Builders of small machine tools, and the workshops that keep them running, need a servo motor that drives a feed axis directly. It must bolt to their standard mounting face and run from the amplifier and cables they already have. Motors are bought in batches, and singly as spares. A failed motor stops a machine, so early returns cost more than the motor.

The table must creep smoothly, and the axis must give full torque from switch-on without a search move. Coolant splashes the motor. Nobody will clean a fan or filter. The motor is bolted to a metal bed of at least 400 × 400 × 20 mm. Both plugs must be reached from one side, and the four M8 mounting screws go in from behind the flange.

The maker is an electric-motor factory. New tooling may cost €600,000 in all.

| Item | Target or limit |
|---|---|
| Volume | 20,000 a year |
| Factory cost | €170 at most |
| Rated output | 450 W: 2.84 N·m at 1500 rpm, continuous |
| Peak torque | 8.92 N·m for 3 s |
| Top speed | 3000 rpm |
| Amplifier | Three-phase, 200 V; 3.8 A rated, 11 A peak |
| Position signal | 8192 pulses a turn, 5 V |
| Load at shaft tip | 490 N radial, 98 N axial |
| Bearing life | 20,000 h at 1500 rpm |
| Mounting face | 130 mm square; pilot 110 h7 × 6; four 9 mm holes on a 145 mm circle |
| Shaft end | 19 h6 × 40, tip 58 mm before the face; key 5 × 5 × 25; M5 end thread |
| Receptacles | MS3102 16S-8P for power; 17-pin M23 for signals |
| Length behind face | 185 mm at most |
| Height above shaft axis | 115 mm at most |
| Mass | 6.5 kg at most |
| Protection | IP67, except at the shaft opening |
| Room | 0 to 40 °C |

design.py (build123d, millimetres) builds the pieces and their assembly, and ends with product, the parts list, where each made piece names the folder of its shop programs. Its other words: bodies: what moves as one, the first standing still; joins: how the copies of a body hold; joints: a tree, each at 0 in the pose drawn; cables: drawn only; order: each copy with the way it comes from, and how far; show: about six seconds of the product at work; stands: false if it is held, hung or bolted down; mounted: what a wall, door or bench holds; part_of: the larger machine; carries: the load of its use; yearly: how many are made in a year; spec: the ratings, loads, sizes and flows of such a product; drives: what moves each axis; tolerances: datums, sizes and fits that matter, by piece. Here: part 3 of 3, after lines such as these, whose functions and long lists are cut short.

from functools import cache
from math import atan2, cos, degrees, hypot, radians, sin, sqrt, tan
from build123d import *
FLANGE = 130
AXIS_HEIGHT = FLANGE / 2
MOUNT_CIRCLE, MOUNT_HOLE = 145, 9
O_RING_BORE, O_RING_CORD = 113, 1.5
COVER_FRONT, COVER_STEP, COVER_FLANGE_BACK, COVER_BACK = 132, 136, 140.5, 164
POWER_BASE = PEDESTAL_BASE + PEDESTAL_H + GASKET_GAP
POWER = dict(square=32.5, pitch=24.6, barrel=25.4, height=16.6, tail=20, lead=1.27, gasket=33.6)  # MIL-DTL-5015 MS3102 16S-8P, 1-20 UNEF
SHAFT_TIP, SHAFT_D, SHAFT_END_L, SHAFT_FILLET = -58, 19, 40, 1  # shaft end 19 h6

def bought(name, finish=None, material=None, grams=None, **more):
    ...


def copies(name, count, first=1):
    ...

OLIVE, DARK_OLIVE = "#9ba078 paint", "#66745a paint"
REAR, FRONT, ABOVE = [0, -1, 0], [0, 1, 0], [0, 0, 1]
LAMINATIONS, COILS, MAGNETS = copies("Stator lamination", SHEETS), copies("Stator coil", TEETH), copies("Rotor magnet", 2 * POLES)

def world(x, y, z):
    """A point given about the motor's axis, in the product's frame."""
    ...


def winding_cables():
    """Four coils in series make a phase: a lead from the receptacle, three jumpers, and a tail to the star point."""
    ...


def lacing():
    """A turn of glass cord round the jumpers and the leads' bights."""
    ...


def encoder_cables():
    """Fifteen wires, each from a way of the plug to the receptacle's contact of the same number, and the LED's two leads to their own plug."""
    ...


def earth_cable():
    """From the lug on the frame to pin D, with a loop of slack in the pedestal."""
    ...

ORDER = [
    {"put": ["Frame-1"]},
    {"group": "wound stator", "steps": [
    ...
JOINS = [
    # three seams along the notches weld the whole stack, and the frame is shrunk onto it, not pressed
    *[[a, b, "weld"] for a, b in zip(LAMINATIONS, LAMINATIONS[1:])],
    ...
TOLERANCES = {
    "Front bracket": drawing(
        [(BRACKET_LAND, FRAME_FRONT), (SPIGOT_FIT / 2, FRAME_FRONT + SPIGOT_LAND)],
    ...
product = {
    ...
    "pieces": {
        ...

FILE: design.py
        "Circlip": bought("circlip DIN 471, 30 x 1.5", "blackened steel", "spring steel", 3.3, flexible=True),
        "Wave washer": bought("wave spring washer for a 47 mm bearing, 46 x 38.4 x 0.46, free height 3.8, 129 N at 2", "steel", "spring steel", 2, flexible=True),
        "Oil seal": bought("radial shaft seal DIN 3760 A, 30 x 47 x 7, NBR", "black rubber", "rubber NBR", 11),
        "O-ring": bought(f"ORING {O_RING_BORE}x{O_RING_CORD}", "black rubber", "rubber NBR"),
        "Key": bought("parallel key DIN 6885 A, 5 x 5 x 25", "steel", "steel C45", 4.7),
        "Tie bolt": bought("ISO4762 M6x130", "blackened steel"),
        "Lock washer": bought("spring lock washer DIN 7980, M6", "blackened steel", "spring steel", 0.6),
        "Retainer screw with thread lock": bought("ISO4762 M4x10"),
        "Hub screw with thread lock": bought("ISO4762 M4x10"),
        "Hub shim": bought("shim ring DIN 988, 10 x 16 x 0.5, thickness chosen at assembly", "steel", "spring steel", 0.5),
        "Board dowel": bought("ISO2338 2.5x6"),
        "Cover screw with thread lock": bought("ISO4762 M2.5x14", "blackened steel"),
        # The holes of the pedestal, receptacle and stator screws open into the housing; anaerobic thread lock seals them.
        "Pedestal screw with thread lock": bought("ISO7045 M3x30", "blackened steel"),
        "Receptacle screw with thread lock": bought("ISO7045 M3x8", "blackened steel"),
        "Carrier screw with thread lock": bought("ISO7045 M2.5x8", "blackened steel"),
        "Board screw with thread lock": bought("ISO7045 M2.5x8", "blackened steel"),
        "Stator screw with thread lock": bought("ISO4026 M4x8"),
        "Earth screw": bought("ISO7045 M4x6"),
        "Star point terminal": bought("insulated closed-end crimp terminal, 4 mm2", "white plastic", None, 0.4),
        "Earth lug": bought("crimp ring terminal M4, 1.5 mm2, bent 90 degrees", "tin", "copper", 0.7),
        "Earth lock washer": bought("serrated lock washer DIN 6798 A, M4", "zinc steel", "spring steel", 0.1),
        "Receptacle lock washer": bought("serrated lock washer DIN 6798 A, M3", "blackened steel", "spring steel", 0.06),
        "Lead grommet": bought("rubber grommet for an 8 mm hole in a 6.4 mm wall, bore 4.8", "black rubber", "rubber NBR", 0.5),
        "Power receptacle": bought("circular flange receptacle connector MS3102 16S-8P, MIL-DTL-5015, 5 pins, 500 V 13 A", OLIVE, "aluminium A380", 14),
        "Power contacts": bought("circular flange receptacle connector MS3102 16S-8P, MIL-DTL-5015, 5 pins, 500 V 13 A", "#b4b4a8 plastic", None, 8),
        "Encoder receptacle": bought("circular flange receptacle connector M23, 28 mm flange, 17 pins", DARK_OLIVE, "aluminium A380", 12),
        "Encoder contacts": bought("circular flange receptacle connector M23, 28 mm flange, 17 pins", "#b4b4a8 plastic", None, 7),
        "Code disc": bought("chrome on glass encoder code disc for iC-PT3348H, 2048 lines, index and three pole tracks for 8 poles, 33.2 x 18 x 1", "clear", "glass", 1.5),
        "Photodetector": bought("phased-array opto encoder chip iC-PT3348H, optoQFN32 5 x 5, x4 interpolation, A B Z and U V W, 5 V", "black plastic", None, 0.1),
        "Encoder LED": bought("infrared LED iC-TL85, 850 nm 50 mA, TO-46 with collimating lens, on leads", "nickel", None, 0.3),
        "Encoder socket": bought("connector JST GH, 15 ways, keyed and latching", "#efe6d0 plastic", None, 0.6),
        "Encoder plug": bought("connector JST GH, 15 ways, keyed and latching", "#efe6d0 plastic", None, 0.4),
        "LED socket": bought("connector JST GH, 2 ways, keyed and latching", "#efe6d0 plastic", None, 0.1),
        "LED plug": bought("connector JST GH, 2 ways, keyed and latching", "#efe6d0 plastic", None, 0.1),
    },
    "bodies": {
        "stator": ["Frame-1"],
        "rotor": ["Shaft-1", "Key-1", *copies("Rotor core", 2), *copies("Balance ring", 2), *MAGNETS, *copies("Magnet band", 2), "Front bearing inner ring-1",
                  "Rear bearing inner ring-1", "Circlip-1", "Hub shim-1", "Disc hub-1", "Code disc-1", "Hub screw with thread lock-1"],
    },
    "joins": JOINS,
    "joints": [{"name": "shaft", "type": "hinge", "on": "stator", "moves": "rotor", "at": world(0, 0, 0), "axis": FRONT}],
    "drives": [{"joint": "shaft", "by": ["Stator lamination-40", "Rotor magnet-1"], "rated": 2.84, "peak": 8.92, "speed": 18000, "brake": False}],  # 3000 rpm at most; rated at 1500
    # Power: three-phase 200 V from the servo amplifier, 3.8 A rated and 11 A peak, on pins A, B, C; 1 mm2 leads to the coils. Pin E is spare.
    # Earth: pin D to the frame's earth screw; the pedestal and the receptacle's shell are bonded to the frame by their bare stops and toothed washers.
    # Signal: 5 V, under 300 mA, from the amplifier, on pins 13 and 14; pin 15 is the frame; fifteen wires to the board's plug. RS-422 pairs return
    # A, B and index on pins 1 to 6 (2048 lines split in four: 8192 pulses), and on pins 7 to 12 the pole signals U, V and W, for full torque from switch-on.
    # LED: up to 20 mA, regulated by the detector, by two leads and a plug. Overload protection, stop circuit and dynamic brake are in the amplifier.
    "cables": [*winding_cables(), earth_cable(), *lacing(), *encoder_cables()],
    "order": ORDER,
    "show": [{"move": {"shaft": 1080}, "seconds": 2.5}, {"move": {"shaft": 990}, "seconds": 0.6}, {"move": {"shaft": 900}, "seconds": 0.6},
             {"move": {"shaft": 0}, "seconds": 2.3}],
    "tolerances": TOLERANCES,
    "stands": False,
    "mounted": ["Front bracket-1"],
    "part_of": "machine tool feed axis",
    "carries": [{"on": ["Shaft-1"], "newtons": 490}],
    "spec": {
        "grams": 6300, "volts": 200, "watts": 450, "rpm": 3000,
        "ip": 67,  # with the plugs mated, and but for the shaft opening
        "ambient": 70,  # the air in the encoder cover at rated load in a room of 40 C
        "size": [FLANGE, COVER_BACK - SHAFT_TIP, AXIS_HEIGHT + POWER_BASE + POWER["height"]],
        "mates": [["Front bracket-1", f"PCD {MOUNT_CIRCLE}"], ["Shaft-1", "M5"]],
        "loads": [{"on": "Shaft-1", "newtons": 490, "way": [0, 0, -1], "at": world(0, 0, SHAFT_TIP)},
                  {"on": "Shaft-1", "newtons": 98, "way": REAR, "at": world(0, 0, SHAFT_TIP)}, {"joint": "shaft", "newton_metres": 8.92}],
    },
}
